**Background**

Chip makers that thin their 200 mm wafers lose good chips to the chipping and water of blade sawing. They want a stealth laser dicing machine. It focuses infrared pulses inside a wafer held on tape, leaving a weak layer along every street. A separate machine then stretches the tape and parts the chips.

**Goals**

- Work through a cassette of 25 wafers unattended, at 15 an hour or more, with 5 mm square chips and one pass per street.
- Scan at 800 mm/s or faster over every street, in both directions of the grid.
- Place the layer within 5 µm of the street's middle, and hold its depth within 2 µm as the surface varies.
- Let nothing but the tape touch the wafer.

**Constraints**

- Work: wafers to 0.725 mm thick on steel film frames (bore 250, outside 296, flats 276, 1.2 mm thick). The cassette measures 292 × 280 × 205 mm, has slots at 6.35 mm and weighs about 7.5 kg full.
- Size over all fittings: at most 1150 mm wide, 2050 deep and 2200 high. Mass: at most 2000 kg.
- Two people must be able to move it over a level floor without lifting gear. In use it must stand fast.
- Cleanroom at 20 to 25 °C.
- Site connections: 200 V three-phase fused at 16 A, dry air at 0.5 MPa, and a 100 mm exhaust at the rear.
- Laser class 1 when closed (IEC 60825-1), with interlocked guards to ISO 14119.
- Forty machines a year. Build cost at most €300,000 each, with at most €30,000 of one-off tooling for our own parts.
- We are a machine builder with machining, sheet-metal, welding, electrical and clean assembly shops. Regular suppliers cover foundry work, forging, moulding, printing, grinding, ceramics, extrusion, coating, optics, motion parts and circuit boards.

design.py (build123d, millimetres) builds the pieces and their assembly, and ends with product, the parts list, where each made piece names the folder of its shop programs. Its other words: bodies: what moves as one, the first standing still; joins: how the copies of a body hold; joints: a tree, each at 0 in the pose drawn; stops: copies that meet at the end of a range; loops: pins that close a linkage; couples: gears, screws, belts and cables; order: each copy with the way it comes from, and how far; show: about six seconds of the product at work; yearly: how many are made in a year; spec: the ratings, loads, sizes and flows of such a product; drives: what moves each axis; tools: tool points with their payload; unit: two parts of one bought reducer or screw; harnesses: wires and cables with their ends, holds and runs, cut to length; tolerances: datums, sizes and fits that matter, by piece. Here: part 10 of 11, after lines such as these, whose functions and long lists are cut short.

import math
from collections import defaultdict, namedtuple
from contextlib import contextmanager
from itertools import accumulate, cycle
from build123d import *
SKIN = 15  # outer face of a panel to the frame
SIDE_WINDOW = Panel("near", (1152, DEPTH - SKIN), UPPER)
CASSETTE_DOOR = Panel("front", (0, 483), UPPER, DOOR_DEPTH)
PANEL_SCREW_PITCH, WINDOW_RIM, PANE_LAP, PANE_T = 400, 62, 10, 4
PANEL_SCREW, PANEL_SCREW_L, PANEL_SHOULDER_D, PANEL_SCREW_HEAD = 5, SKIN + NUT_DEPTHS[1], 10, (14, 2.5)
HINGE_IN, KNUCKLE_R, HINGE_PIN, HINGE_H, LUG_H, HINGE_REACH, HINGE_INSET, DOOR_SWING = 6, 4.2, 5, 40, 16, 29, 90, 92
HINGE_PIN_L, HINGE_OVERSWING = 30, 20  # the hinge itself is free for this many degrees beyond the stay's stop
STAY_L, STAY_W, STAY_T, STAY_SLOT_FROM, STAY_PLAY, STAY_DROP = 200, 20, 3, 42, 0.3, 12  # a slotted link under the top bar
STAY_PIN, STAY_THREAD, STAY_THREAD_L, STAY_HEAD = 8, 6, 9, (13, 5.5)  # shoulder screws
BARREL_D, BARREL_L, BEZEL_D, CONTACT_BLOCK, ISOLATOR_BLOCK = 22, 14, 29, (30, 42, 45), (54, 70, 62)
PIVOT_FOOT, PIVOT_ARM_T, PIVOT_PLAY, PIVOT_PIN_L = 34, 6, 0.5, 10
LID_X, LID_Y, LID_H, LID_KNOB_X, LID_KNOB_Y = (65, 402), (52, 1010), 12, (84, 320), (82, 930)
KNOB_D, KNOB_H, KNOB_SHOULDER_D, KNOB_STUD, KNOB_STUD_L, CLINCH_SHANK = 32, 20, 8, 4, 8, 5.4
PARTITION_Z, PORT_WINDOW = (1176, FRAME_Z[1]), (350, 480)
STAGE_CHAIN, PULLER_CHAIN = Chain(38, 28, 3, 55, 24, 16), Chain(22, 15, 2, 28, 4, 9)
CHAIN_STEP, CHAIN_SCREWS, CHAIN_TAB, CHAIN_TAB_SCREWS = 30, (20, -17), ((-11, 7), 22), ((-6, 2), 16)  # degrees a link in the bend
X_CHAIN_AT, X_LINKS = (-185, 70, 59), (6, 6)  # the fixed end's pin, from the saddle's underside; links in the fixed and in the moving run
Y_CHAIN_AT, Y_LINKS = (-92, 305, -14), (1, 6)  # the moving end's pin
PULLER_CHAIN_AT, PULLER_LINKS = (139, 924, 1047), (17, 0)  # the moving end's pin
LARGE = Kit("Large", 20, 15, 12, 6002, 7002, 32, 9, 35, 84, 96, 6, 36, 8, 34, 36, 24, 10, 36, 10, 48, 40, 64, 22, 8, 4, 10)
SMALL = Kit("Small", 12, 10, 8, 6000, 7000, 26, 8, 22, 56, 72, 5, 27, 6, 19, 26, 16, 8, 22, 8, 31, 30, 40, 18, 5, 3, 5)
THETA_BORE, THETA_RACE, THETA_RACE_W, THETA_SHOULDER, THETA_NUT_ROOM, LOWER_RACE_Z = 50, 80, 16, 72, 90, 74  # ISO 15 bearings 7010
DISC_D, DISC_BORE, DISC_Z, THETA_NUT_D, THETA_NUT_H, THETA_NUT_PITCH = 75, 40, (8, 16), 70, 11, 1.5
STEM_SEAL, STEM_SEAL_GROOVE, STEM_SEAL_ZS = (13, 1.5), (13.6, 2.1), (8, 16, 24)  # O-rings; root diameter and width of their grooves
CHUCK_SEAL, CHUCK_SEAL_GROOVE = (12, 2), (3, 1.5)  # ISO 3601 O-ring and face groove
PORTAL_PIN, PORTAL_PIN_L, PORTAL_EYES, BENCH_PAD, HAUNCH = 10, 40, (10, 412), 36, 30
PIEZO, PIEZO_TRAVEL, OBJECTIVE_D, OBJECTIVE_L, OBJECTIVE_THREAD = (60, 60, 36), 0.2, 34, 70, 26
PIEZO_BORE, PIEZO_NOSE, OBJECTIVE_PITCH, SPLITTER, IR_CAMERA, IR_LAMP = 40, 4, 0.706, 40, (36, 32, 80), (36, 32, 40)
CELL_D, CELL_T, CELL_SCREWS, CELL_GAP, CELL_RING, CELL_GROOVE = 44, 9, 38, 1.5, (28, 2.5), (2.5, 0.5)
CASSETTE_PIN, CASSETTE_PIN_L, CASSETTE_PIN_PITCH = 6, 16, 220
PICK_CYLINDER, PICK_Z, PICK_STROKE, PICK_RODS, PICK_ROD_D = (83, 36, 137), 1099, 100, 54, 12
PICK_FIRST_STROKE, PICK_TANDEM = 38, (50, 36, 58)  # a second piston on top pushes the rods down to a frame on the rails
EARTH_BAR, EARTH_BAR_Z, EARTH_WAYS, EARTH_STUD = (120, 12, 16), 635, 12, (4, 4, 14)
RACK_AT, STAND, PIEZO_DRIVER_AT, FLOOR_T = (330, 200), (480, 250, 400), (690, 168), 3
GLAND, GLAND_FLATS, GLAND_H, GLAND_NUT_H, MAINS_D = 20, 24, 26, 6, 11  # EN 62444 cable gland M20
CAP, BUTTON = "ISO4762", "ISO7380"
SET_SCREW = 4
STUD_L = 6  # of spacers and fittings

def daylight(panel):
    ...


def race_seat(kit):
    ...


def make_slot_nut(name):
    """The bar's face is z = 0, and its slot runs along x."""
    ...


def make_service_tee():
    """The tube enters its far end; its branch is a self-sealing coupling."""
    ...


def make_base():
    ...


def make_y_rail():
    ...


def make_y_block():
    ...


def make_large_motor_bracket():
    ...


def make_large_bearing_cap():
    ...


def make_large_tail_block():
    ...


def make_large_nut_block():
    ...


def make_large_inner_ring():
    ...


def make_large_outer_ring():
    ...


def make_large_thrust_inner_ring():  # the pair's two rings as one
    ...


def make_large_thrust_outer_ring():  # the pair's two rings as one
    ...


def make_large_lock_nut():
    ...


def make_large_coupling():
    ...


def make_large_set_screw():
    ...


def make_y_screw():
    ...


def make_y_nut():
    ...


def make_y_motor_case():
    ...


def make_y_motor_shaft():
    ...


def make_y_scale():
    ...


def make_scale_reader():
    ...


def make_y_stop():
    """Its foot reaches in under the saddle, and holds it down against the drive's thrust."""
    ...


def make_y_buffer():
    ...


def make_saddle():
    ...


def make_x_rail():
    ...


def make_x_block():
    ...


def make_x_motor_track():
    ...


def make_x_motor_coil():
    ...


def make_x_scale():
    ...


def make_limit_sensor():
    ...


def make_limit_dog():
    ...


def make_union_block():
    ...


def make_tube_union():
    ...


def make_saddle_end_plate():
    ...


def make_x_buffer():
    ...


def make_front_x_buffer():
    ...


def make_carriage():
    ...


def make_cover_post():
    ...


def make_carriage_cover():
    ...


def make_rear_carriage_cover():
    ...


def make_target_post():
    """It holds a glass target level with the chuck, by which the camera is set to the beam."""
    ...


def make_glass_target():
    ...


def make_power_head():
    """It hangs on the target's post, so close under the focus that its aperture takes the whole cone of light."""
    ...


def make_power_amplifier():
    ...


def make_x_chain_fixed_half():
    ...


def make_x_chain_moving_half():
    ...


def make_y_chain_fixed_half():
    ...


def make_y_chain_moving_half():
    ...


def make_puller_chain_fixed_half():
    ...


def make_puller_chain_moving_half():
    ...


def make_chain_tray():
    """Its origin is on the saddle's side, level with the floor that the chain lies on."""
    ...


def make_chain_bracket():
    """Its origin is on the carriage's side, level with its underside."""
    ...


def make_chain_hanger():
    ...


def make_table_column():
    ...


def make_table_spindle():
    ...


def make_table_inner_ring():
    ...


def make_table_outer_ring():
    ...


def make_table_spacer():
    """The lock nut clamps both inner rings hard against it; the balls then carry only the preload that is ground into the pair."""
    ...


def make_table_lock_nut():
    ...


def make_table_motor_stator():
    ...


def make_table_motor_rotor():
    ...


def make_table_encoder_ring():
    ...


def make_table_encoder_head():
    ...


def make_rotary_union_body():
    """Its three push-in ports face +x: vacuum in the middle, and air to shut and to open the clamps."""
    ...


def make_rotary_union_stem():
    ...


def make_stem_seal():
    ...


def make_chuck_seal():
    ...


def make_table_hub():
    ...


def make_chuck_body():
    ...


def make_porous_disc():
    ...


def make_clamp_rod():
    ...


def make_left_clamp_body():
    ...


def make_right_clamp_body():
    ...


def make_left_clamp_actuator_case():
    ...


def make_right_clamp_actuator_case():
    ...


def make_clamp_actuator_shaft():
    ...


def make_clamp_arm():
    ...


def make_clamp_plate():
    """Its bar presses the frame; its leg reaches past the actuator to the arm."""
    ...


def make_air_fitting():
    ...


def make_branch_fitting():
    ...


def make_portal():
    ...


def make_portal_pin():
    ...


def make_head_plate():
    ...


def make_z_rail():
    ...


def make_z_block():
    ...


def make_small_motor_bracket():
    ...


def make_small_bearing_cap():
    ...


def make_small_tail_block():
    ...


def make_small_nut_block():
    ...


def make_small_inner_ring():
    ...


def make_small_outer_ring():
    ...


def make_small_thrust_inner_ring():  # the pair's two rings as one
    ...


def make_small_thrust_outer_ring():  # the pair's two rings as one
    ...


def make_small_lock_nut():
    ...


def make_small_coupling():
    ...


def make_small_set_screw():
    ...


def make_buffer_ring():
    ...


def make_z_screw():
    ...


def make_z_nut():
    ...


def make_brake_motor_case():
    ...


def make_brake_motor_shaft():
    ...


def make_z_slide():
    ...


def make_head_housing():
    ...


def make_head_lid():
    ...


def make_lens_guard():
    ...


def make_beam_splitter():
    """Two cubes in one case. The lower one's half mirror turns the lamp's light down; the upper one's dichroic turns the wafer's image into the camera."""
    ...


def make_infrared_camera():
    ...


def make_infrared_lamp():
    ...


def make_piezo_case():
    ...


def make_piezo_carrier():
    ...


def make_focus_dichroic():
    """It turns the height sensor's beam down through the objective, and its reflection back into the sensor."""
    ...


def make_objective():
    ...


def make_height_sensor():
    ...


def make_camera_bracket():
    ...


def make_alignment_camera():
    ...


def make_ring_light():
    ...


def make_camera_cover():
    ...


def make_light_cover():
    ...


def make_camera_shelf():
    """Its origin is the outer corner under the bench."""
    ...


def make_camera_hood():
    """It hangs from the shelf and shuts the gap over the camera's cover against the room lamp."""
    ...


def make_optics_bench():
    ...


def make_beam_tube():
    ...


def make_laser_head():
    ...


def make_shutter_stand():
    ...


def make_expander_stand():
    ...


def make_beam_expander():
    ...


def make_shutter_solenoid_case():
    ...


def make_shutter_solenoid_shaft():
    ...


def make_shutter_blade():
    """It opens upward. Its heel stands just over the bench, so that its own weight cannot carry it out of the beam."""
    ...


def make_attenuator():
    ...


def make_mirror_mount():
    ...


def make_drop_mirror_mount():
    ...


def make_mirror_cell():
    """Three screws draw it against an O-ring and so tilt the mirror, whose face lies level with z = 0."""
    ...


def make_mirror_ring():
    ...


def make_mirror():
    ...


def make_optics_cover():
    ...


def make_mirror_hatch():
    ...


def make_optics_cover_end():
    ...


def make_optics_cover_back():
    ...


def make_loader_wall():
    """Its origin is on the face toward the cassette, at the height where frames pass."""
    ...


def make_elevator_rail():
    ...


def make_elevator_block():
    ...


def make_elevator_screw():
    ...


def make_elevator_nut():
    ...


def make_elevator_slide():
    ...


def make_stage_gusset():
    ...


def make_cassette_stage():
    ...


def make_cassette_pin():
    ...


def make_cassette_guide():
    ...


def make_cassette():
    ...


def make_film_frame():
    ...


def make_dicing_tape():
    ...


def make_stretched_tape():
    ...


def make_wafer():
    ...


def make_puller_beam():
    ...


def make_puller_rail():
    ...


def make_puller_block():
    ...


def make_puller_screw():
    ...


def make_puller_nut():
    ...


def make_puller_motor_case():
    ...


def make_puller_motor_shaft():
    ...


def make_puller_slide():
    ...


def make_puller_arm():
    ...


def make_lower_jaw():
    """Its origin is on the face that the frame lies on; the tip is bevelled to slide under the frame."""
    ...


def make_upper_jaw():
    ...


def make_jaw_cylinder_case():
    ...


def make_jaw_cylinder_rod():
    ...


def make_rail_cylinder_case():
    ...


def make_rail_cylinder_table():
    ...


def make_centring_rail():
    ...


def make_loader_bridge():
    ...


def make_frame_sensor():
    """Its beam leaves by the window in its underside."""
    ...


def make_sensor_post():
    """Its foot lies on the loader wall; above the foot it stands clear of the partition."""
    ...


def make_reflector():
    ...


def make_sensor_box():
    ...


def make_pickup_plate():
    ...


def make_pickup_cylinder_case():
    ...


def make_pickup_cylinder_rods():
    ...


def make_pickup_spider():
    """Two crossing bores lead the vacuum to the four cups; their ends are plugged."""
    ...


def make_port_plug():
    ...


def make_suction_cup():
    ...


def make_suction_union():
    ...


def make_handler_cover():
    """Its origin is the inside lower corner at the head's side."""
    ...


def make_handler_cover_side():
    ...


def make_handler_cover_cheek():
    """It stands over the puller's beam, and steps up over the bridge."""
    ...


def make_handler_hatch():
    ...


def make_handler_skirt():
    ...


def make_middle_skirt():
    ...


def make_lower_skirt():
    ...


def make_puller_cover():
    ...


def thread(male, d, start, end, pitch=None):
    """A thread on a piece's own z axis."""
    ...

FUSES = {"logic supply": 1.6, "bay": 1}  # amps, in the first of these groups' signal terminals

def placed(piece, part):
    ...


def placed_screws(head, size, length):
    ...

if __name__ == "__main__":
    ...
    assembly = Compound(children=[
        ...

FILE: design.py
        *placed("Service tee", make_service_tee()),  # Service tee
        *placed("Base", make_base()),  # Base
        *placed("Y rail", make_y_rail()),  # Y rail
        *placed("Y block", make_y_block()),  # Y block
        *placed("Large motor bracket", make_large_motor_bracket()),  # Large motor bracket
        *placed("Large bearing cap", make_large_bearing_cap()),  # Large bearing cap
        *placed("Large tail block", make_large_tail_block()),  # Large tail block
        *placed("Large nut block", make_large_nut_block()),  # Large nut block
        *placed("Large inner ring", make_large_inner_ring()),  # Large inner ring
        *placed("Large outer ring", make_large_outer_ring()),  # Large outer ring
        *placed("Large thrust inner ring", make_large_thrust_inner_ring()),  # Large thrust inner ring
        *placed("Large thrust outer ring", make_large_thrust_outer_ring()),  # Large thrust outer ring
        *placed("Large lock nut", make_large_lock_nut()),  # Large lock nut
        *placed("Large coupling", make_large_coupling()),  # Large coupling
        *placed("Large set screw", make_large_set_screw()),  # Large set screw
        *placed("Y screw", make_y_screw()),  # Y screw
        *placed("Y nut", make_y_nut()),  # Y nut
        *placed("Y motor case", make_y_motor_case()),  # Y motor case
        *placed("Y motor shaft", make_y_motor_shaft()),  # Y motor shaft
        *placed("Y scale", make_y_scale()),  # Y scale
        *placed("Scale reader", make_scale_reader()),  # Scale reader
        *placed("Y stop", make_y_stop()),  # Y stop
        *placed("Y buffer", make_y_buffer()),  # Y buffer
        *placed("Saddle", make_saddle()),  # Saddle
        *placed("X rail", make_x_rail()),  # X rail
        *placed("X block", make_x_block()),  # X block
        *placed("X motor track", make_x_motor_track()),  # X motor track
        *placed("X motor coil", make_x_motor_coil()),  # X motor coil
        *placed("X scale", make_x_scale()),  # X scale
        *placed("Limit sensor", make_limit_sensor()),  # Limit sensor
        *placed("Limit dog", make_limit_dog()),  # Limit dog
        *placed("Union block", make_union_block()),  # Union block
        *placed("Tube union", make_tube_union()),  # Tube union
        *placed("Saddle end plate", make_saddle_end_plate()),  # Saddle end plate
        *placed("X buffer", make_x_buffer()),  # X buffer
        *placed("Front X buffer", make_front_x_buffer()),  # Front X buffer
        *placed("Carriage", make_carriage()),  # Carriage
        *placed("Cover post", make_cover_post()),  # Cover post
        *placed("Carriage cover", make_carriage_cover()),  # Carriage cover
        *placed("Rear carriage cover", make_rear_carriage_cover()),  # Rear carriage cover
        *placed("Target post", make_target_post()),  # Target post
        *placed("Glass target", make_glass_target()),  # Glass target
        *placed("Power head", make_power_head()),  # Power head
        *placed("Power amplifier", make_power_amplifier()),  # Power amplifier
        *placed("X chain fixed half", make_x_chain_fixed_half()),  # X chain fixed half
        *placed("X chain moving half", make_x_chain_moving_half()),  # X chain moving half
        *placed("Y chain fixed half", make_y_chain_fixed_half()),  # Y chain fixed half
        *placed("Y chain moving half", make_y_chain_moving_half()),  # Y chain moving half
        *placed("Puller chain fixed half", make_puller_chain_fixed_half()),  # Puller chain fixed half
        *placed("Puller chain moving half", make_puller_chain_moving_half()),  # Puller chain moving half
        *placed("Chain tray", make_chain_tray()),  # Chain tray
        *placed("Chain bracket", make_chain_bracket()),  # Chain bracket
        *placed("Chain hanger", make_chain_hanger()),  # Chain hanger
        *placed("Table column", make_table_column()),  # Table column
        *placed("Table spindle", make_table_spindle()),  # Table spindle
        *placed("Table inner ring", make_table_inner_ring()),  # Table inner ring
        *placed("Table outer ring", make_table_outer_ring()),  # Table outer ring
        *placed("Table spacer", make_table_spacer()),  # Table spacer
        *placed("Table lock nut", make_table_lock_nut()),  # Table lock nut
        *placed("Table motor stator", make_table_motor_stator()),  # Table motor stator
        *placed("Table motor rotor", make_table_motor_rotor()),  # Table motor rotor
        *placed("Table encoder ring", make_table_encoder_ring()),  # Table encoder ring
        *placed("Table encoder head", make_table_encoder_head()),  # Table encoder head
        *placed("Rotary union body", make_rotary_union_body()),  # Rotary union body
        *placed("Rotary union stem", make_rotary_union_stem()),  # Rotary union stem
        *placed("Stem seal", make_stem_seal()),  # Stem seal
        *placed("Chuck seal", make_chuck_seal()),  # Chuck seal
        *placed("Table hub", make_table_hub()),  # Table hub
        *placed("Chuck body", make_chuck_body()),  # Chuck body
        *placed("Porous disc", make_porous_disc()),  # Porous disc
        *placed("Clamp rod", make_clamp_rod()),  # Clamp rod
        *placed("Left clamp body", make_left_clamp_body()),  # Left clamp body
        *placed("Right clamp body", make_right_clamp_body()),  # Right clamp body
        *placed("Left clamp actuator case", make_left_clamp_actuator_case()),  # Left clamp actuator case
        *placed("Right clamp actuator case", make_right_clamp_actuator_case()),  # Right clamp actuator case
        *placed("Clamp actuator shaft", make_clamp_actuator_shaft()),  # Clamp actuator shaft
        *placed("Clamp arm", make_clamp_arm()),  # Clamp arm
        *placed("Clamp plate", make_clamp_plate()),  # Clamp plate
        *placed("Air fitting", make_air_fitting()),  # Air fitting
        *placed("Branch fitting", make_branch_fitting()),  # Branch fitting
        *placed("Portal", make_portal()),  # Portal
        *placed("Portal pin", make_portal_pin()),  # Portal pin
        *placed("Head plate", make_head_plate()),  # Head plate
        *placed("Z rail", make_z_rail()),  # Z rail
        *placed("Z block", make_z_block()),  # Z block
        *placed("Small motor bracket", make_small_motor_bracket()),  # Small motor bracket
        *placed("Small bearing cap", make_small_bearing_cap()),  # Small bearing cap
        *placed("Small tail block", make_small_tail_block()),  # Small tail block
        *placed("Small nut block", make_small_nut_block()),  # Small nut block
        *placed("Small inner ring", make_small_inner_ring()),  # Small inner ring
        *placed("Small outer ring", make_small_outer_ring()),  # Small outer ring
        *placed("Small thrust inner ring", make_small_thrust_inner_ring()),  # Small thrust inner ring
        *placed("Small thrust outer ring", make_small_thrust_outer_ring()),  # Small thrust outer ring
        *placed("Small lock nut", make_small_lock_nut()),  # Small lock nut
        *placed("Small coupling", make_small_coupling()),  # Small coupling
        *placed("Small set screw", make_small_set_screw()),  # Small set screw
        *placed("Buffer ring", make_buffer_ring()),  # Buffer ring
        *placed("Z screw", make_z_screw()),  # Z screw
        *placed("Z nut", make_z_nut()),  # Z nut
        *placed("Brake motor case", make_brake_motor_case()),  # Brake motor case
        *placed("Brake motor shaft", make_brake_motor_shaft()),  # Brake motor shaft
        *placed("Z slide", make_z_slide()),  # Z slide
        *placed("Head housing", make_head_housing()),  # Head housing
        *placed("Head lid", make_head_lid()),  # Head lid
        *placed("Lens guard", make_lens_guard()),  # Lens guard
        *placed("Beam splitter", make_beam_splitter()),  # Beam splitter
        *placed("Infrared camera", make_infrared_camera()),  # Infrared camera
        *placed("Infrared lamp", make_infrared_lamp()),  # Infrared lamp
        *placed("Piezo case", make_piezo_case()),  # Piezo case
        *placed("Piezo carrier", make_piezo_carrier()),  # Piezo carrier
        *placed("Focus dichroic", make_focus_dichroic()),  # Focus dichroic
        *placed("Objective", make_objective()),  # Objective
        *placed("Height sensor", make_height_sensor()),  # Height sensor
        *placed("Camera bracket", make_camera_bracket()),  # Camera bracket
        *placed("Alignment camera", make_alignment_camera()),  # Alignment camera
        *placed("Ring light", make_ring_light()),  # Ring light
        *placed("Camera cover", make_camera_cover()),  # Camera cover
        *placed("Light cover", make_light_cover()),  # Light cover
        *placed("Camera shelf", make_camera_shelf()),  # Camera shelf
        *placed("Camera hood", make_camera_hood()),  # Camera hood
        *placed("Optics bench", make_optics_bench()),  # Optics bench
        *placed("Beam tube", make_beam_tube()),  # Beam tube
        *placed("Laser head", make_laser_head()),  # Laser head
        *placed("Shutter stand", make_shutter_stand()),  # Shutter stand
        *placed("Expander stand", make_expander_stand()),  # Expander stand
        *placed("Beam expander", make_beam_expander()),  # Beam expander
        *placed("Shutter solenoid case", make_shutter_solenoid_case()),  # Shutter solenoid case
        *placed("Shutter solenoid shaft", make_shutter_solenoid_shaft()),  # Shutter solenoid shaft
        *placed("Shutter blade", make_shutter_blade()),  # Shutter blade
        *placed("Attenuator", make_attenuator()),  # Attenuator
        *placed("Mirror mount", make_mirror_mount()),  # Mirror mount
        *placed("Drop mirror mount", make_drop_mirror_mount()),  # Drop mirror mount
        *placed("Mirror cell", make_mirror_cell()),  # Mirror cell
        *placed("Mirror ring", make_mirror_ring()),  # Mirror ring
        *placed("Mirror", make_mirror()),  # Mirror
        *placed("Optics cover", make_optics_cover()),  # Optics cover
        *placed("Mirror hatch", make_mirror_hatch()),  # Mirror hatch
        *placed("Optics cover end", make_optics_cover_end()),  # Optics cover end
        *placed("Optics cover back", make_optics_cover_back()),  # Optics cover back
        *placed("Loader wall", make_loader_wall()),  # Loader wall
        *placed("Elevator rail", make_elevator_rail()),  # Elevator rail
        *placed("Elevator block", make_elevator_block()),  # Elevator block
        *placed("Elevator screw", make_elevator_screw()),  # Elevator screw
        *placed("Elevator nut", make_elevator_nut()),  # Elevator nut
        *placed("Elevator slide", make_elevator_slide()),  # Elevator slide
        *placed("Stage gusset", make_stage_gusset()),  # Stage gusset
        *placed("Cassette stage", make_cassette_stage()),  # Cassette stage
        *placed("Cassette pin", make_cassette_pin()),  # Cassette pin
        *placed("Cassette guide", make_cassette_guide()),  # Cassette guide
        *placed("Cassette", make_cassette()),  # Cassette
        *placed("Film frame", make_film_frame()),  # Film frame
        *placed("Dicing tape", make_dicing_tape()),  # Dicing tape
        *placed("Stretched tape", make_stretched_tape()),  # Stretched tape
        *placed("Wafer", make_wafer()),  # Wafer
        *placed("Puller beam", make_puller_beam()),  # Puller beam
        *placed("Puller rail", make_puller_rail()),  # Puller rail
        *placed("Puller block", make_puller_block()),  # Puller block
        *placed("Puller screw", make_puller_screw()),  # Puller screw
        *placed("Puller nut", make_puller_nut()),  # Puller nut
        *placed("Puller motor case", make_puller_motor_case()),  # Puller motor case
        *placed("Puller motor shaft", make_puller_motor_shaft()),  # Puller motor shaft
        *placed("Puller slide", make_puller_slide()),  # Puller slide
        *placed("Puller arm", make_puller_arm()),  # Puller arm
        *placed("Lower jaw", make_lower_jaw()),  # Lower jaw
        *placed("Upper jaw", make_upper_jaw()),  # Upper jaw
        *placed("Jaw cylinder case", make_jaw_cylinder_case()),  # Jaw cylinder case
        *placed("Jaw cylinder rod", make_jaw_cylinder_rod()),  # Jaw cylinder rod
        *placed("Rail cylinder case", make_rail_cylinder_case()),  # Rail cylinder case
        *placed("Rail cylinder table", make_rail_cylinder_table()),  # Rail cylinder table
        *placed("Centring rail", make_centring_rail()),  # Centring rail
        *placed("Loader bridge", make_loader_bridge()),  # Loader bridge
        *placed("Frame sensor", make_frame_sensor()),  # Frame sensor
        *placed("Sensor post", make_sensor_post()),  # Sensor post
        *placed("Reflector", make_reflector()),  # Reflector
        *placed("Sensor box", make_sensor_box()),  # Sensor box
        *placed("Pickup plate", make_pickup_plate()),  # Pickup plate
        *placed("Pickup cylinder case", make_pickup_cylinder_case()),  # Pickup cylinder case
        *placed("Pickup cylinder rods", make_pickup_cylinder_rods()),  # Pickup cylinder rods
        *placed("Pickup spider", make_pickup_spider()),  # Pickup spider
        *placed("Port plug", make_port_plug()),  # Port plug
        *placed("Suction cup", make_suction_cup()),  # Suction cup
        *placed("Suction union", make_suction_union()),  # Suction union
        *placed("Handler cover", make_handler_cover()),  # Handler cover
        *placed("Handler cover side", make_handler_cover_side()),  # Handler cover side
        *placed("Handler cover cheek", make_handler_cover_cheek()),  # Handler cover cheek
        *placed("Handler hatch", make_handler_hatch()),  # Handler hatch
        *placed("Handler skirt", make_handler_skirt()),  # Handler skirt
        *placed("Middle skirt", make_middle_skirt()),  # Middle skirt
        *placed("Lower skirt", make_lower_skirt()),  # Lower skirt
        *placed("Puller cover", make_puller_cover()),  # Puller cover
        *placed("Long slot nut 2xM4 over 30", make_slot_nut("Long slot nut 2xM4 over 30")),  # Long slot nut 2xM4 over 30
        *placed("Long slot nut 2xM5 over 100", make_slot_nut("Long slot nut 2xM5 over 100")),  # Long slot nut 2xM5 over 100
        *placed("Long slot nut 2xM5 over 20", make_slot_nut("Long slot nut 2xM5 over 20")),  # Long slot nut 2xM5 over 20
        *placed("Long slot nut 2xM5 over 280", make_slot_nut("Long slot nut 2xM5 over 280")),  # Long slot nut 2xM5 over 280
        *placed("Long slot nut 3xM6 over 60", make_slot_nut("Long slot nut 3xM6 over 60")),  # Long slot nut 3xM6 over 60
        *placed("Slot nut M5", make_slot_nut("Slot nut M5")),  # Slot nut M5
        *placed_screws(CAP, 3, 6),  # Cap screw M3x6
        *placed_screws(CAP, 3, 10),  # Cap screw M3x10
        *placed_screws(CAP, 3, 16),  # Cap screw M3x16
        *placed_screws(CAP, 3, 20),  # Cap screw M3x20
        *placed_screws(CAP, 4, 8),  # Cap screw M4x8
        *placed_screws(CAP, 4, 12),  # Cap screw M4x12
        *placed_screws(CAP, 4, 16),  # Cap screw M4x16
        *placed_screws(CAP, 4, 25),  # Cap screw M4x25
        *placed_screws(CAP, 4, 30),  # Cap screw M4x30
        *placed_screws(CAP, 4, 35),  # Cap screw M4x35
        *placed_screws(CAP, 5, 16),  # Cap screw M5x16
        *placed_screws(CAP, 5, 25),  # Cap screw M5x25
        *placed_screws(CAP, 5, 35),  # Cap screw M5x35
        *placed_screws(CAP, 5, 45),  # Cap screw M5x45
        *placed_screws(CAP, 6, 16),  # Cap screw M6x16
        *placed_screws(CAP, 6, 20),  # Cap screw M6x20
        *placed_screws(CAP, 6, 25),  # Cap screw M6x25
        *placed_screws(CAP, 6, 35),  # Cap screw M6x35
        *placed_screws(CAP, 8, 16),  # Cap screw M8x16
        *placed_screws(CAP, 8, 25),  # Cap screw M8x25
        *placed_screws(CAP, 8, 45),  # Cap screw M8x45
        *placed_screws(CAP, 8, 70),  # Cap screw M8x70
        *placed_screws(CAP, 10, 16),  # Cap screw M10x16
        *placed_screws(CAP, 10, 35),  # Cap screw M10x35
        *placed_screws(CAP, 12, 50),  # Cap screw M12x50
        *placed_screws(CAP, 16, 50),  # Cap screw M16x50
        *placed_screws(BUTTON, 3, 5),  # Button screw M3x5
        *placed_screws(BUTTON, 4, 6),  # Button screw M4x6
        *placed_screws(BUTTON, 4, 8),  # Button screw M4x8
        *placed_screws(BUTTON, 5, 10),  # Button screw M5x10
    ])


# ======== Materials, finishes and bought units

STEEL, SHEET_STEEL, GALVANISED, STAINLESS = "mild steel S235", "steel DC01", "galvanised steel DX51D", "stainless steel 304"
IRON, ALLOY, SHEET_ALLOY, PROFILE = "cast iron GJL-300", "aluminium 6061-T6", "aluminium 5052-H32", "aluminium 6063-T6"
PALE, SLATE, BLACK_PAINT, FILTER_GREEN = "#b9b8b1 paint", "#343b44 paint", "#1b1c1e paint", "#55665a clear"
ANODISED, BLACK_ANODISED, ZINC, GROUND = "aluminium", "black anodised aluminium", "zinc steel", "steel"
BLACK_PLASTIC, DEVICE_GREY = "black plastic", "#d4d4d0 plastic"

SERVO_400W = "AC servo motor 400 W 1.27 N m 3000 rpm 200 V with absolute encoder"
SERVO_100W = "AC servo motor 100 W 0.32 N m 3000 rpm 200 V with absolute encoder"
BRAKE_SERVO = "AC servo motor 100 W 0.32 N m 3000 rpm 200 V with absolute encoder and brake 0.32 N m 24 V"
LINEAR_MOTOR = "ironless linear servo motor 180 N, peak 600 N, 200 V, with linear encoder feedback"
TORQUE_MOTOR = "frameless torque motor 115 x 40, 3 N m, peak 9 N m, 200 V, with encoder feedback"
TABLE_BEARING = f"angular contact ball bearing 7010 P4, {THETA_BORE} x {THETA_RACE} x {THETA_RACE_W}, sealed, matched back to back with light preload"
VANE_ACTUATOR = "pneumatic rotary vane actuator size 10, 90 degrees, 0.12 N m at 0.5 MPa, ported on one side"
ROTARY_SOLENOID = "rotary solenoid actuator 45 degrees 24 V 6 W with return spring and position sensor"
PIEZO_STAGE = "piezo flexure objective actuator 400 um with capacitive position sensor"
JAW_ACTUATOR = "guided air cylinder bore 8, stroke 2.5, with reed switch"
LATCH_ACTUATOR = "compact air cylinder bore 10, stroke 15, spring return, with reed switch"
RAIL_ACTUATOR = "air cylinder slide table bore 8, stroke 15, with reed switches"
PICK_ACTUATOR = f"three-position guided air cylinder bore 20, stroke {PICK_STROKE}, first stroke {PICK_FIRST_STROKE}, with end lock and three reed switches"
CASTOR = "heavy-duty swivel castor, twin cast nylon wheels 80 x 35, stem M20, 1250 kg"

X_CHAIN, Y_CHAIN, JAW_CHAIN = (f"cable chain {chain.w} x {chain.h}, radius {chain.radius}, {sum(links) + 180 // CHAIN_STEP} links, with end brackets"
                               for chain, links in ((STAGE_CHAIN, X_LINKS), (STAGE_CHAIN, Y_LINKS), (PULLER_CHAIN, PULLER_LINKS)))
BARREL_THREAD, RING_THREAD = thread(True, BARREL_D, 0, -BARREL_L, 1), thread(False, BARREL_D, 0, -BARREL_L, 1)


def lock_thread(kit):
    return thread(True, kit.journal, race_seat(kit) - kit.lock_l - 2, race_seat(kit), 1)


def thrust_bearing(kit):
    return f"angular contact ball bearing set {kit.thrust}DB P5, {kit.journal} x {kit.race} x {2 * kit.race_w}, a pair matched back to back with preload"


def made(material, finish):
    return {"material": material, "finish": finish}


def bought(name, finish, grams, material="steel", **more):
    return {"bought": name, "finish": finish, "material": material, "grams": grams, **more}


def laser_window(size):
    """Dyed filter sheet, which its maker cuts to size and certifies."""
    width, height = (side + 2 * PANE_LAP for side in size)
    return bought(f"laser safety window {width:g} x {height:g} x {PANE_T}, OD 6+ at 1064 nm, EN 12254", FILTER_GREEN, round(width * height * PANE_T * 0.00119), "acrylic")


PIECES = {
    "Chassis side tube": made(STEEL, PALE),
    "Chassis cross tube": made(STEEL, PALE),
    "Tube cap": made(STEEL, PALE),
    "Foot plate": made(STEEL, PALE),
    "Foot pad": bought("levelling foot M20 x 170, pad 90", "red paint", 650, "cast iron"),
    "Foot stud": bought("levelling foot M20 x 170, pad 90", ZINC, 410),
    "Foot nut": {"bought": "ISO4032 M20"},
    "Castor fork": bought(CASTOR, ZINC, 1900),
    "Castor wheel": bought(CASTOR, BLACK_PLASTIC, 430, "PA6"),
    "Isolator": bought("rubber machine mount 76 x 40, M16, 500 kg", "black paint", 1100),
    "Near rear post": made(PROFILE, ANODISED),
    "Far rear post": made(PROFILE, ANODISED),
    "Main post": made(PROFILE, ANODISED),
    "Front post": made(PROFILE, ANODISED),
    "Door post": made(PROFILE, ANODISED),
    "Middle post": made(PROFILE, ANODISED),
    "Inner post": made(PROFILE, ANODISED),
    "Near top bar": made(PROFILE, ANODISED),
    "Far top bar": made(PROFILE, ANODISED),
    "Near waist bar": made(PROFILE, ANODISED),
    "Far waist bar": made(PROFILE, ANODISED),
    "Bottom bar": made(PROFILE, ANODISED),
    "Floor bar": made(PROFILE, ANODISED),
    "Cross bar": made(PROFILE, ANODISED),
    "Double cross bar": made(PROFILE, ANODISED),
    "Roof bar": made(PROFILE, ANODISED),
    "Partition bar": made(PROFILE, ANODISED),
    "Front top bar": made(PROFILE, ANODISED),
    "Front waist bar": made(PROFILE, ANODISED),
    "Front bottom bar": made(PROFILE, ANODISED),
    "Corner bracket": bought("die-cast corner bracket 38 x 38 x 30 for slot 8 profile", "aluminium", 42, "aluminium A380"),
    "Panel screw": bought("low-head shoulder screw M5 x 11, shoulder 10 x 15", STAINLESS, 13, STAINLESS, threads=[thread(True, PANEL_SCREW, -SKIN, -PANEL_SCREW_L)]),
    "Hook rail": made(SHEET_STEEL, PALE),
    "Near lower panel": made(SHEET_STEEL, PALE),
    "Near front lower panel": made(SHEET_STEEL, PALE),
    "Far upper panel": made(SHEET_STEEL, PALE),
    "Loader lower panel": made(SHEET_STEEL, PALE),
    "Service door": made(SHEET_STEEL, SLATE),
    "Side window frame": made(SHEET_STEEL, SLATE),
    "Side window": laser_window(daylight(SIDE_WINDOW)),
    "Cassette door": made(STAINLESS, STAINLESS),
    "Cassette door window": laser_window(daylight(CASSETTE_DOOR)),
    "Hatch": made(SHEET_STEEL, PALE),
    "Far lower panel": made(SHEET_STEEL, PALE),
    "Control lower panel": made(SHEET_STEEL, PALE),
    "Power panel": made(SHEET_STEEL, PALE),
    "Stop panel": made(SHEET_STEEL, SLATE),
    "Rear top panel": made(SHEET_STEEL, PALE),
    "Inlet box": made(SHEET_STEEL, PALE),
    "Rear middle panel": made(SHEET_STEEL, PALE),
    "Rear lower panel": made(SHEET_STEEL, PALE),
    "Rack door": made(SHEET_STEEL, PALE),
    "Monitor door": made(SHEET_STEEL, SLATE),
    "Switch pocket": made(SHEET_STEEL, SLATE),
    "Monitor housing": made(SHEET_STEEL, SLATE),
    "Monitor visor": made("acetal (POM)", BLACK_PLASTIC),
    "Monitor": bought("15 inch touch monitor 24 V 25 W, VESA 100", BLACK_PLASTIC, 2900, "ABS"),
    "Monitor screen": bought("15 inch touch monitor 24 V 25 W, VESA 100", "#d5d6e6 plastic", 350, "glass"),
    "Hinge block": made(STAINLESS, STAINLESS),
    "Rack hinge block": made(STAINLESS, STAINLESS),
    "Monitor hinge leaf": made(PROFILE, ANODISED),
    "Hinge lug": made(STAINLESS, STAINLESS),
    "Stay lug": made(STAINLESS, STAINLESS),
    "Hinge pin": {"bought": f"ISO2338 {HINGE_PIN}x{HINGE_PIN_L}"},
    "Door stay": made(STAINLESS, STAINLESS),
    "Stay pin": bought(f"hardened shoulder screw M{STAY_THREAD}, shoulder {STAY_PIN} x {STAY_DROP}, thread lock", STEEL, 12, "blackened steel", threads=[thread(True, STAY_THREAD, 0, -STAY_THREAD_L)]),
    "Stay pivot": bought(f"hardened shoulder screw M{STAY_THREAD}, shoulder {STAY_PIN} x {STAY_T + 1}, thread lock", STEEL, 9, "blackened steel", threads=[thread(True, STAY_THREAD, 0, -STAY_THREAD_L)]),
    "Door rib": made(SHEET_STEEL, SLATE),
    "Door switch": bought("coded magnetic door interlock switch 24 V, two reed channels, on within 4 mm, with holding magnet", BLACK_PLASTIC, 25, "PBT-GF30"),
    "Switch actuator": bought("coded magnet for the interlock switches, 56 x 16 x 5", BLACK_PLASTIC, 14, "PBT-GF30"),
    "Door switch packer": made(ALLOY, ANODISED),
    "Door handle": bought("bow handle 130, M5", "black paint", 75, "aluminium 6061-T6"),
    "Flush pull": bought("snap-in flush pull 36 x 110", "#55565a plastic", 20, "PA6"),
    "Small flush pull": bought("snap-in flush pull 22 x 50", "#55565a plastic", 7, "PA6"),
    "Square flush pull": bought("snap-in flush pull 34 x 34", "#b4b6bc plastic", 6, "PA6"),
    "Fan": bought("fan 92 x 25, 24 V 3 W", BLACK_PLASTIC, 95, "PBT-GF30"),
    "Stop button collar": bought("emergency stop button 40 with guard ring, 2 NC, 24 V", "yellow plastic", 25, "PA6", threads=[BARREL_THREAD]),
    "Stop button": bought("emergency stop button 40 with guard ring, 2 NC, 24 V", "red plastic", 15, "PA6"),
    "Key switch": bought("key switch 22, 24 V", "chrome", 45, "zinc", threads=[BARREL_THREAD]),
    "Start key switch": bought("key switch 22 with key, off and on, 24 V", "chrome", 30, "zinc", threads=[BARREL_THREAD]),
    "Start key": bought("key switch 22 with key, off and on, 24 V", "chrome", 22, "brass C360"),
    "Pilot lamp": bought("LED pilot lamp 22, 24 V 0.5 W", "green plastic", 15, "PC", threads=[BARREL_THREAD]),
    "Push button": bought("push button 22, 1 NO, 24 V", "chrome", 25, "zinc", threads=[BARREL_THREAD]),
    "Isolator handle": bought("main isolator 3-pole 32 A 240 V, front mounted", BLACK_PLASTIC, 30, "PA6", threads=[BARREL_THREAD]),
    "Isolator knob": bought("main isolator 3-pole 32 A 240 V, front mounted", BLACK_PLASTIC, 30, "PA6"),
    "Contact block": bought("contact block with ring nut M22, 24 V 3 A", "#2a62a8 plastic", 35, "PA6", threads=[RING_THREAD]),
    "Isolator switch": bought("main isolator switch block 3-pole 32 A 240 V", DEVICE_GREY, 180, "PA6", threads=[RING_THREAD]),
    "Rear roof": made(SHEET_STEEL, PALE),
    "Front roof": made(SHEET_STEEL, PALE),
    "Front roof strip": made(SHEET_STEEL, SLATE),
    "Dark roof strip": made(SHEET_STEEL, SLATE),
    "Pale roof strip": made(SHEET_STEEL, PALE),
    "Pivot leaf": made(STAINLESS, STAINLESS),
    "Pivot bracket": made(STAINLESS, STAINLESS),
    "Pivot pin": {"bought": f"ISO2338 {HINGE_PIN}x{PIVOT_PIN_L}"},
    "Roof lid": made(STAINLESS, STAINLESS),
    "Lid knob": bought("star knob 32, shoulder 8 x 12, M4 x 8", "#3a3a3c plastic", 18, "PA6", threads=[thread(True, KNOB_STUD, -LID_H, -LID_H - KNOB_STUD_L)]),
    "Clinch nut": {"bought": "CLINCH M4"},
    "Lamp socket": bought("signal tower socket 70, 24 V, with cap", "#55565a plastic", 70, "PC"),
    "Hood": made(SHEET_STEEL, PALE),
    "Hood side": made(SHEET_STEEL, PALE),
    "Filter fan": bought("HEPA fan filter unit 400 x 400, 200 V 60 W", "aluminium", 7500, "aluminium 5052-H32"),
    "Rear wall": made(STAINLESS, STAINLESS),
    "Upper rear wall": made(STAINLESS, STAINLESS),
    "Wall stiffener": made(STAINLESS, STAINLESS),
    "Cable trunk": made(STAINLESS, STAINLESS),
    "Seam strip": made(STAINLESS, STAINLESS),
    "Hose rest": made(STAINLESS, STAINLESS),
    "Exhaust duct": made(STAINLESS, "#55524e paint"),
    "Duct collar": made("rubber EPDM", "black rubber"),
    "Exhaust trunk": made(STAINLESS, STAINLESS),
    "Side liner": made(STAINLESS, STAINLESS),
    "Sill cover": made(STAINLESS, STAINLESS),
    "Partition": made(SHEET_STEEL, PALE),
    "Partition window": laser_window(PORT_WINDOW),
    "Divider": made(SHEET_STEEL, PALE),
    "Room lamp": bought("LED bar lamp 420, 24 V 8 W", "white plastic", 220, "PC"),
    "Guard lock": bought("guard-locking interlock switch 24 V, two channels", BLACK_PLASTIC, 320, "PA6-GF30"),
    "Latch cylinder case": bought(LATCH_ACTUATOR, "aluminium", 65, "aluminium 6063-T6"),
    "Latch cylinder rod": bought(LATCH_ACTUATOR, STAINLESS, 13),
    "Lock tongue": made(STAINLESS, STAINLESS),
    "Annex floor": made(GALVANISED, ZINC),
    "Driver stand": made(GALVANISED, ZINC),
    "Chiller": bought("thermoelectric laser chiller 200 V 450 W, 3 l/min, with flow and temperature contact", DEVICE_GREY, 19000),
    "Laser driver": bought("laser diode driver and Q-switch controller 200 V 500 W", "#26282b paint", 16000),
    "Focus controller": bought("piezo focus controller 24 V 40 W", "#26282b paint", 2400),
    "Power plate": made(GALVANISED, ZINC),
    "Control plate": made(GALVANISED, ZINC),
    "DIN rail": bought("DIN rail TS35 x 7.5, 260 long", ZINC, 90),
    "Breaker": bought("circuit breaker 3-pole 240 V 10 A, clips on DIN rail", DEVICE_GREY, 650, "PA6"),
    "Main contactor": bought("contactor 3-pole 35 A with mirror contact, coil 24 V, clips on DIN rail", DEVICE_GREY, 800, "PA6"),
    "Contactor": bought("contactor 3-pole 13 A, coil 24 V, clips on DIN rail", DEVICE_GREY, 400, "PA6"),
    "Circuit protectors": bought("circuit protectors 4 x 2-pole 240 V 5 A with comb busbar, clip on DIN rail", DEVICE_GREY, 620, "PA6"),
    "Relay": bought("relay 24 V with socket, clips on DIN rail", "#4a4b4e plastic", 90, "PC"),
    "Terminal row": bought("20 terminal blocks 2.5 mm2, clip on DIN rail", "#9a9ca0 plastic", 220, "PA6"),
    "Signal terminals": bought("42 terminal blocks 1.5 mm2 with plug-in bridges, two with fuses {} A and {} A, clip on DIN rail".format(*FUSES.values()), "#2f55a8 plastic", 320, "PA6"),
    "Bay terminals": bought("8 terminal blocks 1.5 mm2 with plug-in bridges, clip on DIN rail", "#9a9ca0 plastic", 65, "PA6"),
    "Power supply": bought("power supply 200 V to 24 V 120 W, clips on DIN rail", "aluminium", 600, "aluminium 5052-H32"),
    "Safety relay": bought("safety relay 24 V, two channels, four contacts, monitored reset, clips on DIN rail", DEVICE_GREY, 280, "PA6"),
    "Logic unit": bought("programmable logic unit 24 V 5 W, clips on DIN rail", "#4a4b5e plastic", 300, "PA6"),
    "Servo drive": bought("servo drive 200 V 400 W with safe torque off, position-compare outputs and a holding-brake relay on a separate supply inlet", "#dcdcdc plastic", 900, "PC-ABS"),
    "Ferrite ring": bought("ferrite ring core 28 x 14 x 12 in a self-adhesive holder", "#8d9096 plastic", 32, "PA6"),
    "Computer": bought("industrial computer with camera, lamp, motion and I/O cards 200 V 200 W", ZINC, 6500),
    "Line filter": bought("three-phase line filter 240 V 30 A", ZINC, 1400),
    "Earth bar": bought(f"earth bar, {EARTH_WAYS} ways 6 mm2", "brass", 185, "brass C360"),
    "Valve board": made("FR4", "green plastic"),
    "Interlock board": made("FR4", "green plastic"),
    "Board spacer": bought("snap-in board support 10 high, stud M3", "white plastic", 0.4, "PA6"),
    "Bay strap": made(GALVANISED, ZINC),
    "Isolator bracket": made(GALVANISED, ZINC),
    "Cover switch": bought("coded magnetic cover interlock switch 24 V, two reed channels, on within 4 mm", BLACK_PLASTIC, 40, "PBT-GF30"),
    "Cable keeper": made(STAINLESS, STAINLESS),
    "Tie mount": bought("cable tie mount with stud M4", BLACK_PLASTIC, 2, "PA6"),
    "Tie base": bought("self-adhesive cable tie base 28 x 28", "white plastic", 3, "PA6"),
    "Grommet": bought("open grommet, bore 36, for a hole 42 in sheet to 2", "black rubber", 7, "rubber EPDM"),
    "Floor grommet": bought("open grommet, bore 36, for a hole 42 in sheet 3", "black rubber", 8, "rubber EPDM"),
    "Cable gland": bought("cable gland M20 x 1.5, for cables 8 to 13", "black plastic", 12, "PA6", threads=[thread(True, GLAND, 0, -FLOOR_T - GLAND_NUT_H - 2, 1.5)]),
    "Gland nut": bought("lock nut M20 x 1.5 for cable glands", "black plastic", 3, "PA6", threads=[thread(False, GLAND, 0, GLAND_NUT_H, 1.5)]),
    "Lead bush": bought("slit strain-relief bush, bore 7, for a hole 16", "black rubber", 3, "rubber EPDM"),
    "Earth stud": bought("earth stud M4 with nut and serrated washer", "brass", 6, "brass C360"),
    "Cable channel": made(GALVANISED, ZINC),
    "Conduit holder": bought("split conduit clamp NW 23 with ribbed strain sleeves and foot", "#b4b8bc plastic", 45, "PA6"),
    "Utility plate": made(GALVANISED, ZINC),
    "Filter regulator": bought("air filter regulator 0.5 MPa, 0.01 um, with gauge", DEVICE_GREY, 520, "aluminium A380"),
    "Vacuum ejector": bought("two vacuum ejectors -85 kPa on one base, each with suction and blow-off valves 24 V and a vacuum switch", DEVICE_GREY, 380, "PBT-GF30"),
    "Valve manifold": bought("manifold of four 5/2 and two normally closed 3/2 solenoid valves 24 V 0.4 W", DEVICE_GREY, 620, "aluminium A380"),
    "Table valve manifold": bought("manifold of two 3/2 solenoid valves 24 V 0.4 W with gauge ports, four blanking plates, wired for four valves", DEVICE_GREY, 440, "aluminium A380"),
    "Meter bracket": made(STAINLESS, STAINLESS),
    "Flow meter": bought("float flow meter 20 to 200 l/min air, push-in 10", "clear", 190, "acrylic"),
    "Tee bracket": made(STAINLESS, STAINLESS),
    "Air tee": bought("push-in tee 10 on a mounting stem M6", "stainless steel 304", 110, "stainless steel 304"),
    "Mist separator": bought("micro mist separator 0.01 um, 200 l/min, push-in 10", "#c9cdd0 plastic", 190, "aluminium A380"),
    "Dump valve": bought("3/2 soft-start and exhaust solenoid valve 24 V 2 W, normally closed, with plug-in stem 10", DEVICE_GREY, 95, "PBT-GF30"),
    "Service bracket": made(STAINLESS, STAINLESS),
    "Service tee": bought("push-in 4 with self-sealing gauge coupling, on a mounting stem M5", "white plastic", 9, "PBT-GF30"),
    "Base": made(IRON, BLACK_PAINT),
    "Y rail": bought("profile rail guide size 25, 640 long, two blocks", GROUND, 2050),
    "Y block": bought("profile rail guide size 25, 640 long, two blocks", GROUND, 510),
    "Large motor bracket": made(ALLOY, BLACK_ANODISED),
    "Large bearing cap": made(ALLOY, BLACK_ANODISED),
    "Large tail block": made(ALLOY, BLACK_ANODISED),
    "Large nut block": made(ALLOY, BLACK_ANODISED),
    "Large inner ring": {"bought": f"BEARING {LARGE.bearing}"},
    "Large outer ring": {"bought": f"BEARING {LARGE.bearing}"},
    "Large thrust inner ring": bought(thrust_bearing(LARGE), GROUND, 22, "bearing steel 100Cr6"),
    "Large thrust outer ring": bought(thrust_bearing(LARGE), GROUND, 38, "bearing steel 100Cr6"),
    "Large lock nut": bought("bearing lock nut M15 x 1", "blackened steel", 20, threads=[thread(False, LARGE.journal, 0, LARGE.lock_l, 1)]),
    "Large coupling": bought("disc coupling 34, bores 14 and 12", "aluminium", 75, "aluminium 7075-T6"),
    "Large set screw": {"bought": f"ISO4026 M{SET_SCREW}x{LARGE.grub}"},
    "Y screw": bought("ball screw 20 x 5, C3, preloaded", GROUND, 1000, threads=[lock_thread(LARGE)]),
    "Y nut": bought("ball screw 20 x 5, C3, preloaded", GROUND, 360),
    "Y motor case": bought(SERVO_400W, BLACK_PAINT, 1200),
    "Y motor shaft": bought(SERVO_400W, GROUND, 105),
    "Y scale": bought("glass linear encoder scale on spar, 340 long, 0.02 um", ANODISED, 380, "aluminium 6063-T6"),
    "Scale reader": bought("linear encoder read head 5 V", BLACK_PAINT, 40, "zinc"),
    "Y stop": made(ALLOY, BLACK_ANODISED),
    "Y buffer": made("rubber PU", "yellow rubber"),
    "Saddle": made(IRON, BLACK_PAINT),
    "X rail": bought("profile rail guide size 20, 880 long, two blocks", GROUND, 1950),
    "X block": bought("profile rail guide size 20, 880 long, two blocks", GROUND, 300),
    "X motor track": bought(LINEAR_MOTOR, "#6d6661 paint", 22000),
    "X motor coil": bought(LINEAR_MOTOR, BLACK_PAINT, 1300, "copper"),
    "X scale": bought("glass linear encoder scale on spar, 640 long, 0.1 um", BLACK_ANODISED, 680, "aluminium 6063-T6"),
    "Limit sensor": bought("inductive limit sensor 24 V", BLACK_PLASTIC, 15, "PBT-GF30"),
    "Limit dog": made(STEEL, "blackened steel"),
    "Union block": made(ALLOY, ANODISED),
    "Tube union": bought("push-in union 6 with stud M5", "white plastic", 6, "PBT-GF30"),
    "Saddle end plate": made(ALLOY, BLACK_ANODISED),
    "X buffer": bought("urethane buffer 20 x 30, stud M6", "black rubber", 16, "rubber PU"),
    "Front X buffer": bought("urethane buffer 25 x 15, stud M6", "black rubber", 14, "rubber PU"),
    "Carriage": made(ALLOY, BLACK_ANODISED),
    "Cover post": bought("hexagon spacer M5 x 100, male and female", ZINC, 65),
    "Carriage cover": made(SHEET_ALLOY, BLACK_ANODISED),
    "Rear carriage cover": made(SHEET_ALLOY, BLACK_ANODISED),
    "Target post": made(ALLOY, ANODISED),
    "Glass target": bought("chrome-on-glass cross target 10 x 10", "chrome", 0.4, "glass"),
    "Power head": bought("thermopile laser power sensor, to 3 W", "aluminium", 18, "aluminium 6061-T6"),
    "Power amplifier": bought("loop-powered thermopile amplifier 24 V, 4 to 20 mA", "aluminium", 60, "aluminium 6061-T6"),
    "X chain fixed half": bought(X_CHAIN, BLACK_PLASTIC, 110, "PA6-GF30"),
    "X chain moving half": bought(X_CHAIN, BLACK_PLASTIC, 110, "PA6-GF30"),
    "Y chain fixed half": bought(Y_CHAIN, BLACK_PLASTIC, 55, "PA6-GF30"),
    "Y chain moving half": bought(Y_CHAIN, BLACK_PLASTIC, 110, "PA6-GF30"),
    "Puller chain fixed half": bought(JAW_CHAIN, BLACK_PLASTIC, 36, "PA6-GF30"),
    "Puller chain moving half": bought(JAW_CHAIN, BLACK_PLASTIC, 7, "PA6-GF30"),
    "Chain tray": made(STAINLESS, STAINLESS),
    "Chain bracket": made(STAINLESS, STAINLESS),
    "Chain hanger": made(ALLOY, ANODISED),
    "Table column": made(ALLOY, BLACK_ANODISED),
    "Table spindle": made("alloy steel 42CrMo4", GROUND),
    "Table inner ring": bought(TABLE_BEARING, GROUND, 100, "bearing steel 100Cr6"),
    "Table outer ring": bought(TABLE_BEARING, GROUND, 155, "bearing steel 100Cr6"),
    "Table spacer": made("alloy steel 42CrMo4", GROUND),
    "Table lock nut": bought("bearing lock nut KM10, M50 x 1.5", "blackened steel", 140, threads=[thread(False, THETA_BORE, 0, THETA_NUT_H, THETA_NUT_PITCH)]),
    "Table motor stator": bought(TORQUE_MOTOR, "copper", 1500),
    "Table motor rotor": bought(TORQUE_MOTOR, GROUND, 560),
    "Table encoder ring": bought("absolute angle encoder ring 75", GROUND, 170),
    "Table encoder head": bought("absolute angle encoder read head 5 V", BLACK_PAINT, 18, "zinc"),
    "Rotary union body": bought("rotary union, three passages, air and vacuum", STAINLESS, 380),
    "Rotary union stem": bought("rotary union, three passages, air and vacuum", STAINLESS, 110),
    "Stem seal": {"bought": "ORING {}x{}".format(*STEM_SEAL)},
    "Chuck seal": {"bought": "ORING {}x{}".format(*CHUCK_SEAL)},
    "Table hub": made(ALLOY, ANODISED),
    "Chuck body": made(STAINLESS, STAINLESS),
    "Porous disc": made("ceramic Al2O3", "#c4b6ab ceramic"),
    "Clamp rod": made("stainless steel 303", STAINLESS),
    "Left clamp body": made(ALLOY, ANODISED),
    "Right clamp body": made(ALLOY, ANODISED),
    "Left clamp actuator case": bought(VANE_ACTUATOR, "aluminium", 26, "aluminium A380"),
    "Right clamp actuator case": bought(VANE_ACTUATOR, "aluminium", 26, "aluminium A380"),
    "Clamp actuator shaft": bought(VANE_ACTUATOR, GROUND, 6),
    "Clamp arm": made(STAINLESS, STAINLESS),
    "Clamp plate": made(STAINLESS, STAINLESS),
    "Air fitting": bought("push-in fitting 4, M5", "white plastic", 4, "PBT-GF30"),
    "Branch fitting": bought("push-in Y branch 4, M5", "white plastic", 8, "PBT-GF30"),
    "Portal": made(IRON, BLACK_PAINT),
    "Portal pin": {"bought": f"ISO2338 {PORTAL_PIN}x{PORTAL_PIN_L}"},
    "Head plate": made(ALLOY, ANODISED),
    "Z rail": bought("profile rail guide size 15, 220 long, two short blocks", GROUND, 320),
    "Z block": bought("profile rail guide size 15, 220 long, two short blocks", GROUND, 110),
    "Small motor bracket": made(ALLOY, BLACK_ANODISED),
    "Small bearing cap": made(ALLOY, BLACK_ANODISED),
    "Small tail block": made(ALLOY, BLACK_ANODISED),
    "Small nut block": made(ALLOY, BLACK_ANODISED),
    "Small inner ring": {"bought": f"BEARING {SMALL.bearing}"},
    "Small outer ring": {"bought": f"BEARING {SMALL.bearing}"},
    "Small thrust inner ring": bought(thrust_bearing(SMALL), GROUND, 14, "bearing steel 100Cr6"),
    "Small thrust outer ring": bought(thrust_bearing(SMALL), GROUND, 24, "bearing steel 100Cr6"),
    "Small lock nut": bought("bearing lock nut M10 x 1", "blackened steel", 7, threads=[thread(False, SMALL.journal, 0, SMALL.lock_l, 1)]),
    "Small coupling": bought("disc coupling 19, bores 8", "aluminium", 18, "aluminium 7075-T6"),
    "Small set screw": {"bought": f"ISO4026 M{SET_SCREW}x{SMALL.grub}"},
    "Buffer ring": made("rubber PU", "yellow rubber"),
    "Z screw": bought("ball screw 12 x 2, C3, preloaded", GROUND, 110, threads=[lock_thread(SMALL)]),
    "Z nut": bought("ball screw 12 x 2, C3, preloaded", GROUND, 110),
    "Brake motor case": bought(BRAKE_SERVO, BLACK_PAINT, 660),
    "Brake motor shaft": bought(BRAKE_SERVO, GROUND, 32),
    "Z slide": made(ALLOY, BLACK_ANODISED),
    "Head housing": made(ALLOY, BLACK_ANODISED),
    "Head lid": made(SHEET_ALLOY, BLACK_ANODISED),
    "Lens guard": made(STAINLESS, STAINLESS),
    "Beam splitter": bought("double beam splitter cube 40 x 80: half mirror and dichroic for 1200 nm, both clear at 1064 nm", BLACK_ANODISED, 240, "aluminium 6061-T6"),
    "Infrared camera": bought("InGaAs camera with tube lens, USB, 5 V 3 W", "#30507a paint", 180, "aluminium 6061-T6"),
    "Infrared lamp": bought("coaxial infrared LED lamp 1200 nm 24 V 3 W", "aluminium", 70, "aluminium 6061-T6"),
    "Piezo case": bought(PIEZO_STAGE, "aluminium", 260, "aluminium 7075-T6"),
    "Piezo carrier": bought(PIEZO_STAGE, STAINLESS, 60, threads=[thread(False, OBJECTIVE_THREAD, 0, STUD_L, OBJECTIVE_PITCH)]),
    "Focus dichroic": bought("dichroic mirror at 45 degrees in a cell 24 x 18, reflects 830 nm, clear from 1000 nm", "clear", 12, "glass"),
    "Objective": bought("near-infrared objective lens NA 0.7, working distance 10", "brass", 290, "brass C360", threads=[thread(True, OBJECTIVE_THREAD, 0, STUD_L - 1, OBJECTIVE_PITCH)]),
    "Height sensor": bought("through-the-lens surface height sensor 830 nm 24 V 5 W", "#3b3e44 paint", 950, "aluminium 6061-T6"),
    "Camera bracket": made(ALLOY, ANODISED),
    "Alignment camera": bought("alignment camera with telecentric lens and liquid-lens autofocus over 6 mm, USB, 5 V 3 W", BLACK_PAINT, 360, "aluminium 6061-T6"),
    "Ring light": bought("LED ring light 70, 24 V 4 W, with clamp collar", BLACK_PAINT, 110, "aluminium 6061-T6"),
    "Camera cover": made(SHEET_ALLOY, ANODISED),
    "Light cover": made(SHEET_ALLOY, ANODISED),
    "Camera shelf": made(SHEET_ALLOY, ANODISED),
    "Camera hood": made(SHEET_ALLOY, ANODISED),
    "Optics bench": made("aluminium tooling plate", ANODISED),
    "Beam tube": made(ALLOY, BLACK_ANODISED),
    "Laser head": bought("pulsed solid-state laser head 1064 nm 2 W 100 kHz, water cooled", "#8a8d92 paint", 12000, "aluminium 6061-T6"),
    "Shutter stand": made(ALLOY, BLACK_ANODISED),
    "Expander stand": made(ALLOY, BLACK_ANODISED),
    "Beam expander": bought("beam expander 3x, 1064 nm", BLACK_PAINT, 180, "aluminium 6061-T6"),
    "Shutter solenoid case": bought(ROTARY_SOLENOID, ZINC, 110),
    "Shutter solenoid shaft": bought(ROTARY_SOLENOID, GROUND, 7),
    "Shutter blade": made(ALLOY, BLACK_ANODISED),
    "Attenuator": bought("motorised attenuator 1064 nm with beam dump, USB, 5 V 4 W", "#7a2a2a paint", 520, "aluminium 6061-T6"),
    "Mirror mount": made(ALLOY, BLACK_ANODISED),
    "Drop mirror mount": made(ALLOY, BLACK_ANODISED),
    "Mirror cell": made(ALLOY, BLACK_ANODISED),
    "Mirror ring": {"bought": "ORING {}x{}".format(*CELL_RING)},
    "Mirror": bought("dielectric laser mirror 25.4 x 6, 1064 nm, 45 degrees", "chrome", 7, "glass"),
    "Optics cover": made(STAINLESS, STAINLESS),
    "Mirror hatch": made(STAINLESS, STAINLESS),
    "Optics cover end": made(STAINLESS, STAINLESS),
    "Optics cover back": made(STAINLESS, STAINLESS),
    "Loader wall": made("aluminium tooling plate", ANODISED),
    "Elevator rail": bought("profile rail guide size 15, 280 long, one block", GROUND, 410),
    "Elevator block": bought("profile rail guide size 15, 280 long, one block", GROUND, 180),
    "Elevator screw": bought("ball screw 12 x 5, C7", GROUND, 230, threads=[lock_thread(SMALL)]),
    "Elevator nut": bought("ball screw 12 x 5, C7", GROUND, 110),
    "Elevator slide": made(ALLOY, ANODISED),
    "Stage gusset": made(ALLOY, ANODISED),
    "Cassette stage": made(ALLOY, ANODISED),
    "Cassette pin": {"bought": f"ISO2338 {CASSETTE_PIN}x{CASSETTE_PIN_L}"},
    "Cassette guide": made("acetal (POM)", "white plastic"),
    "Cassette": bought("film frame cassette 200, 25 slots", ANODISED, 2100, "aluminium 6063-T6", prop=True),
    "Film frame": bought("film frame 200", STAINLESS, 150, "stainless steel 420", prop=True),
    "Dicing tape": bought("dicing tape 262", "#8fb4d8 plastic", 6, "PVC", prop=True),
    "Stretched tape": bought("dicing tape 262, drawn over the chuck", "#8fb4d8 plastic", 6, "PVC", prop=True),
    "Wafer": bought("silicon wafer 200", "chrome", 53, "crystal silicon", prop=True),
    "Puller beam": made("aluminium tooling plate", ANODISED),
    "Puller rail": bought("profile rail guide size 15, 490 long, one block", GROUND, 710),
    "Puller block": bought("profile rail guide size 15, 490 long, one block", GROUND, 180),
    "Puller screw": bought("ball screw 12 x 10, C7", GROUND, 450, threads=[lock_thread(SMALL)]),
    "Puller nut": bought("ball screw 12 x 10, C7", GROUND, 110),
    "Puller motor case": bought(SERVO_100W, BLACK_PAINT, 440),
    "Puller motor shaft": bought(SERVO_100W, GROUND, 26),
    "Puller slide": made(ALLOY, ANODISED),
    "Puller arm": made(ALLOY, ANODISED),
    "Lower jaw": made(STAINLESS, STAINLESS),
    "Upper jaw": made(STAINLESS, STAINLESS),
    "Jaw cylinder case": bought(JAW_ACTUATOR, "aluminium", 30, "aluminium 6063-T6"),
    "Jaw cylinder rod": bought(JAW_ACTUATOR, STAINLESS, 14),
    "Rail cylinder case": bought(RAIL_ACTUATOR, "aluminium", 120, "aluminium 6063-T6"),
    "Rail cylinder table": bought(RAIL_ACTUATOR, STAINLESS, 70),
    "Centring rail": made(ALLOY, ANODISED),
    "Loader bridge": made(ALLOY, ANODISED),
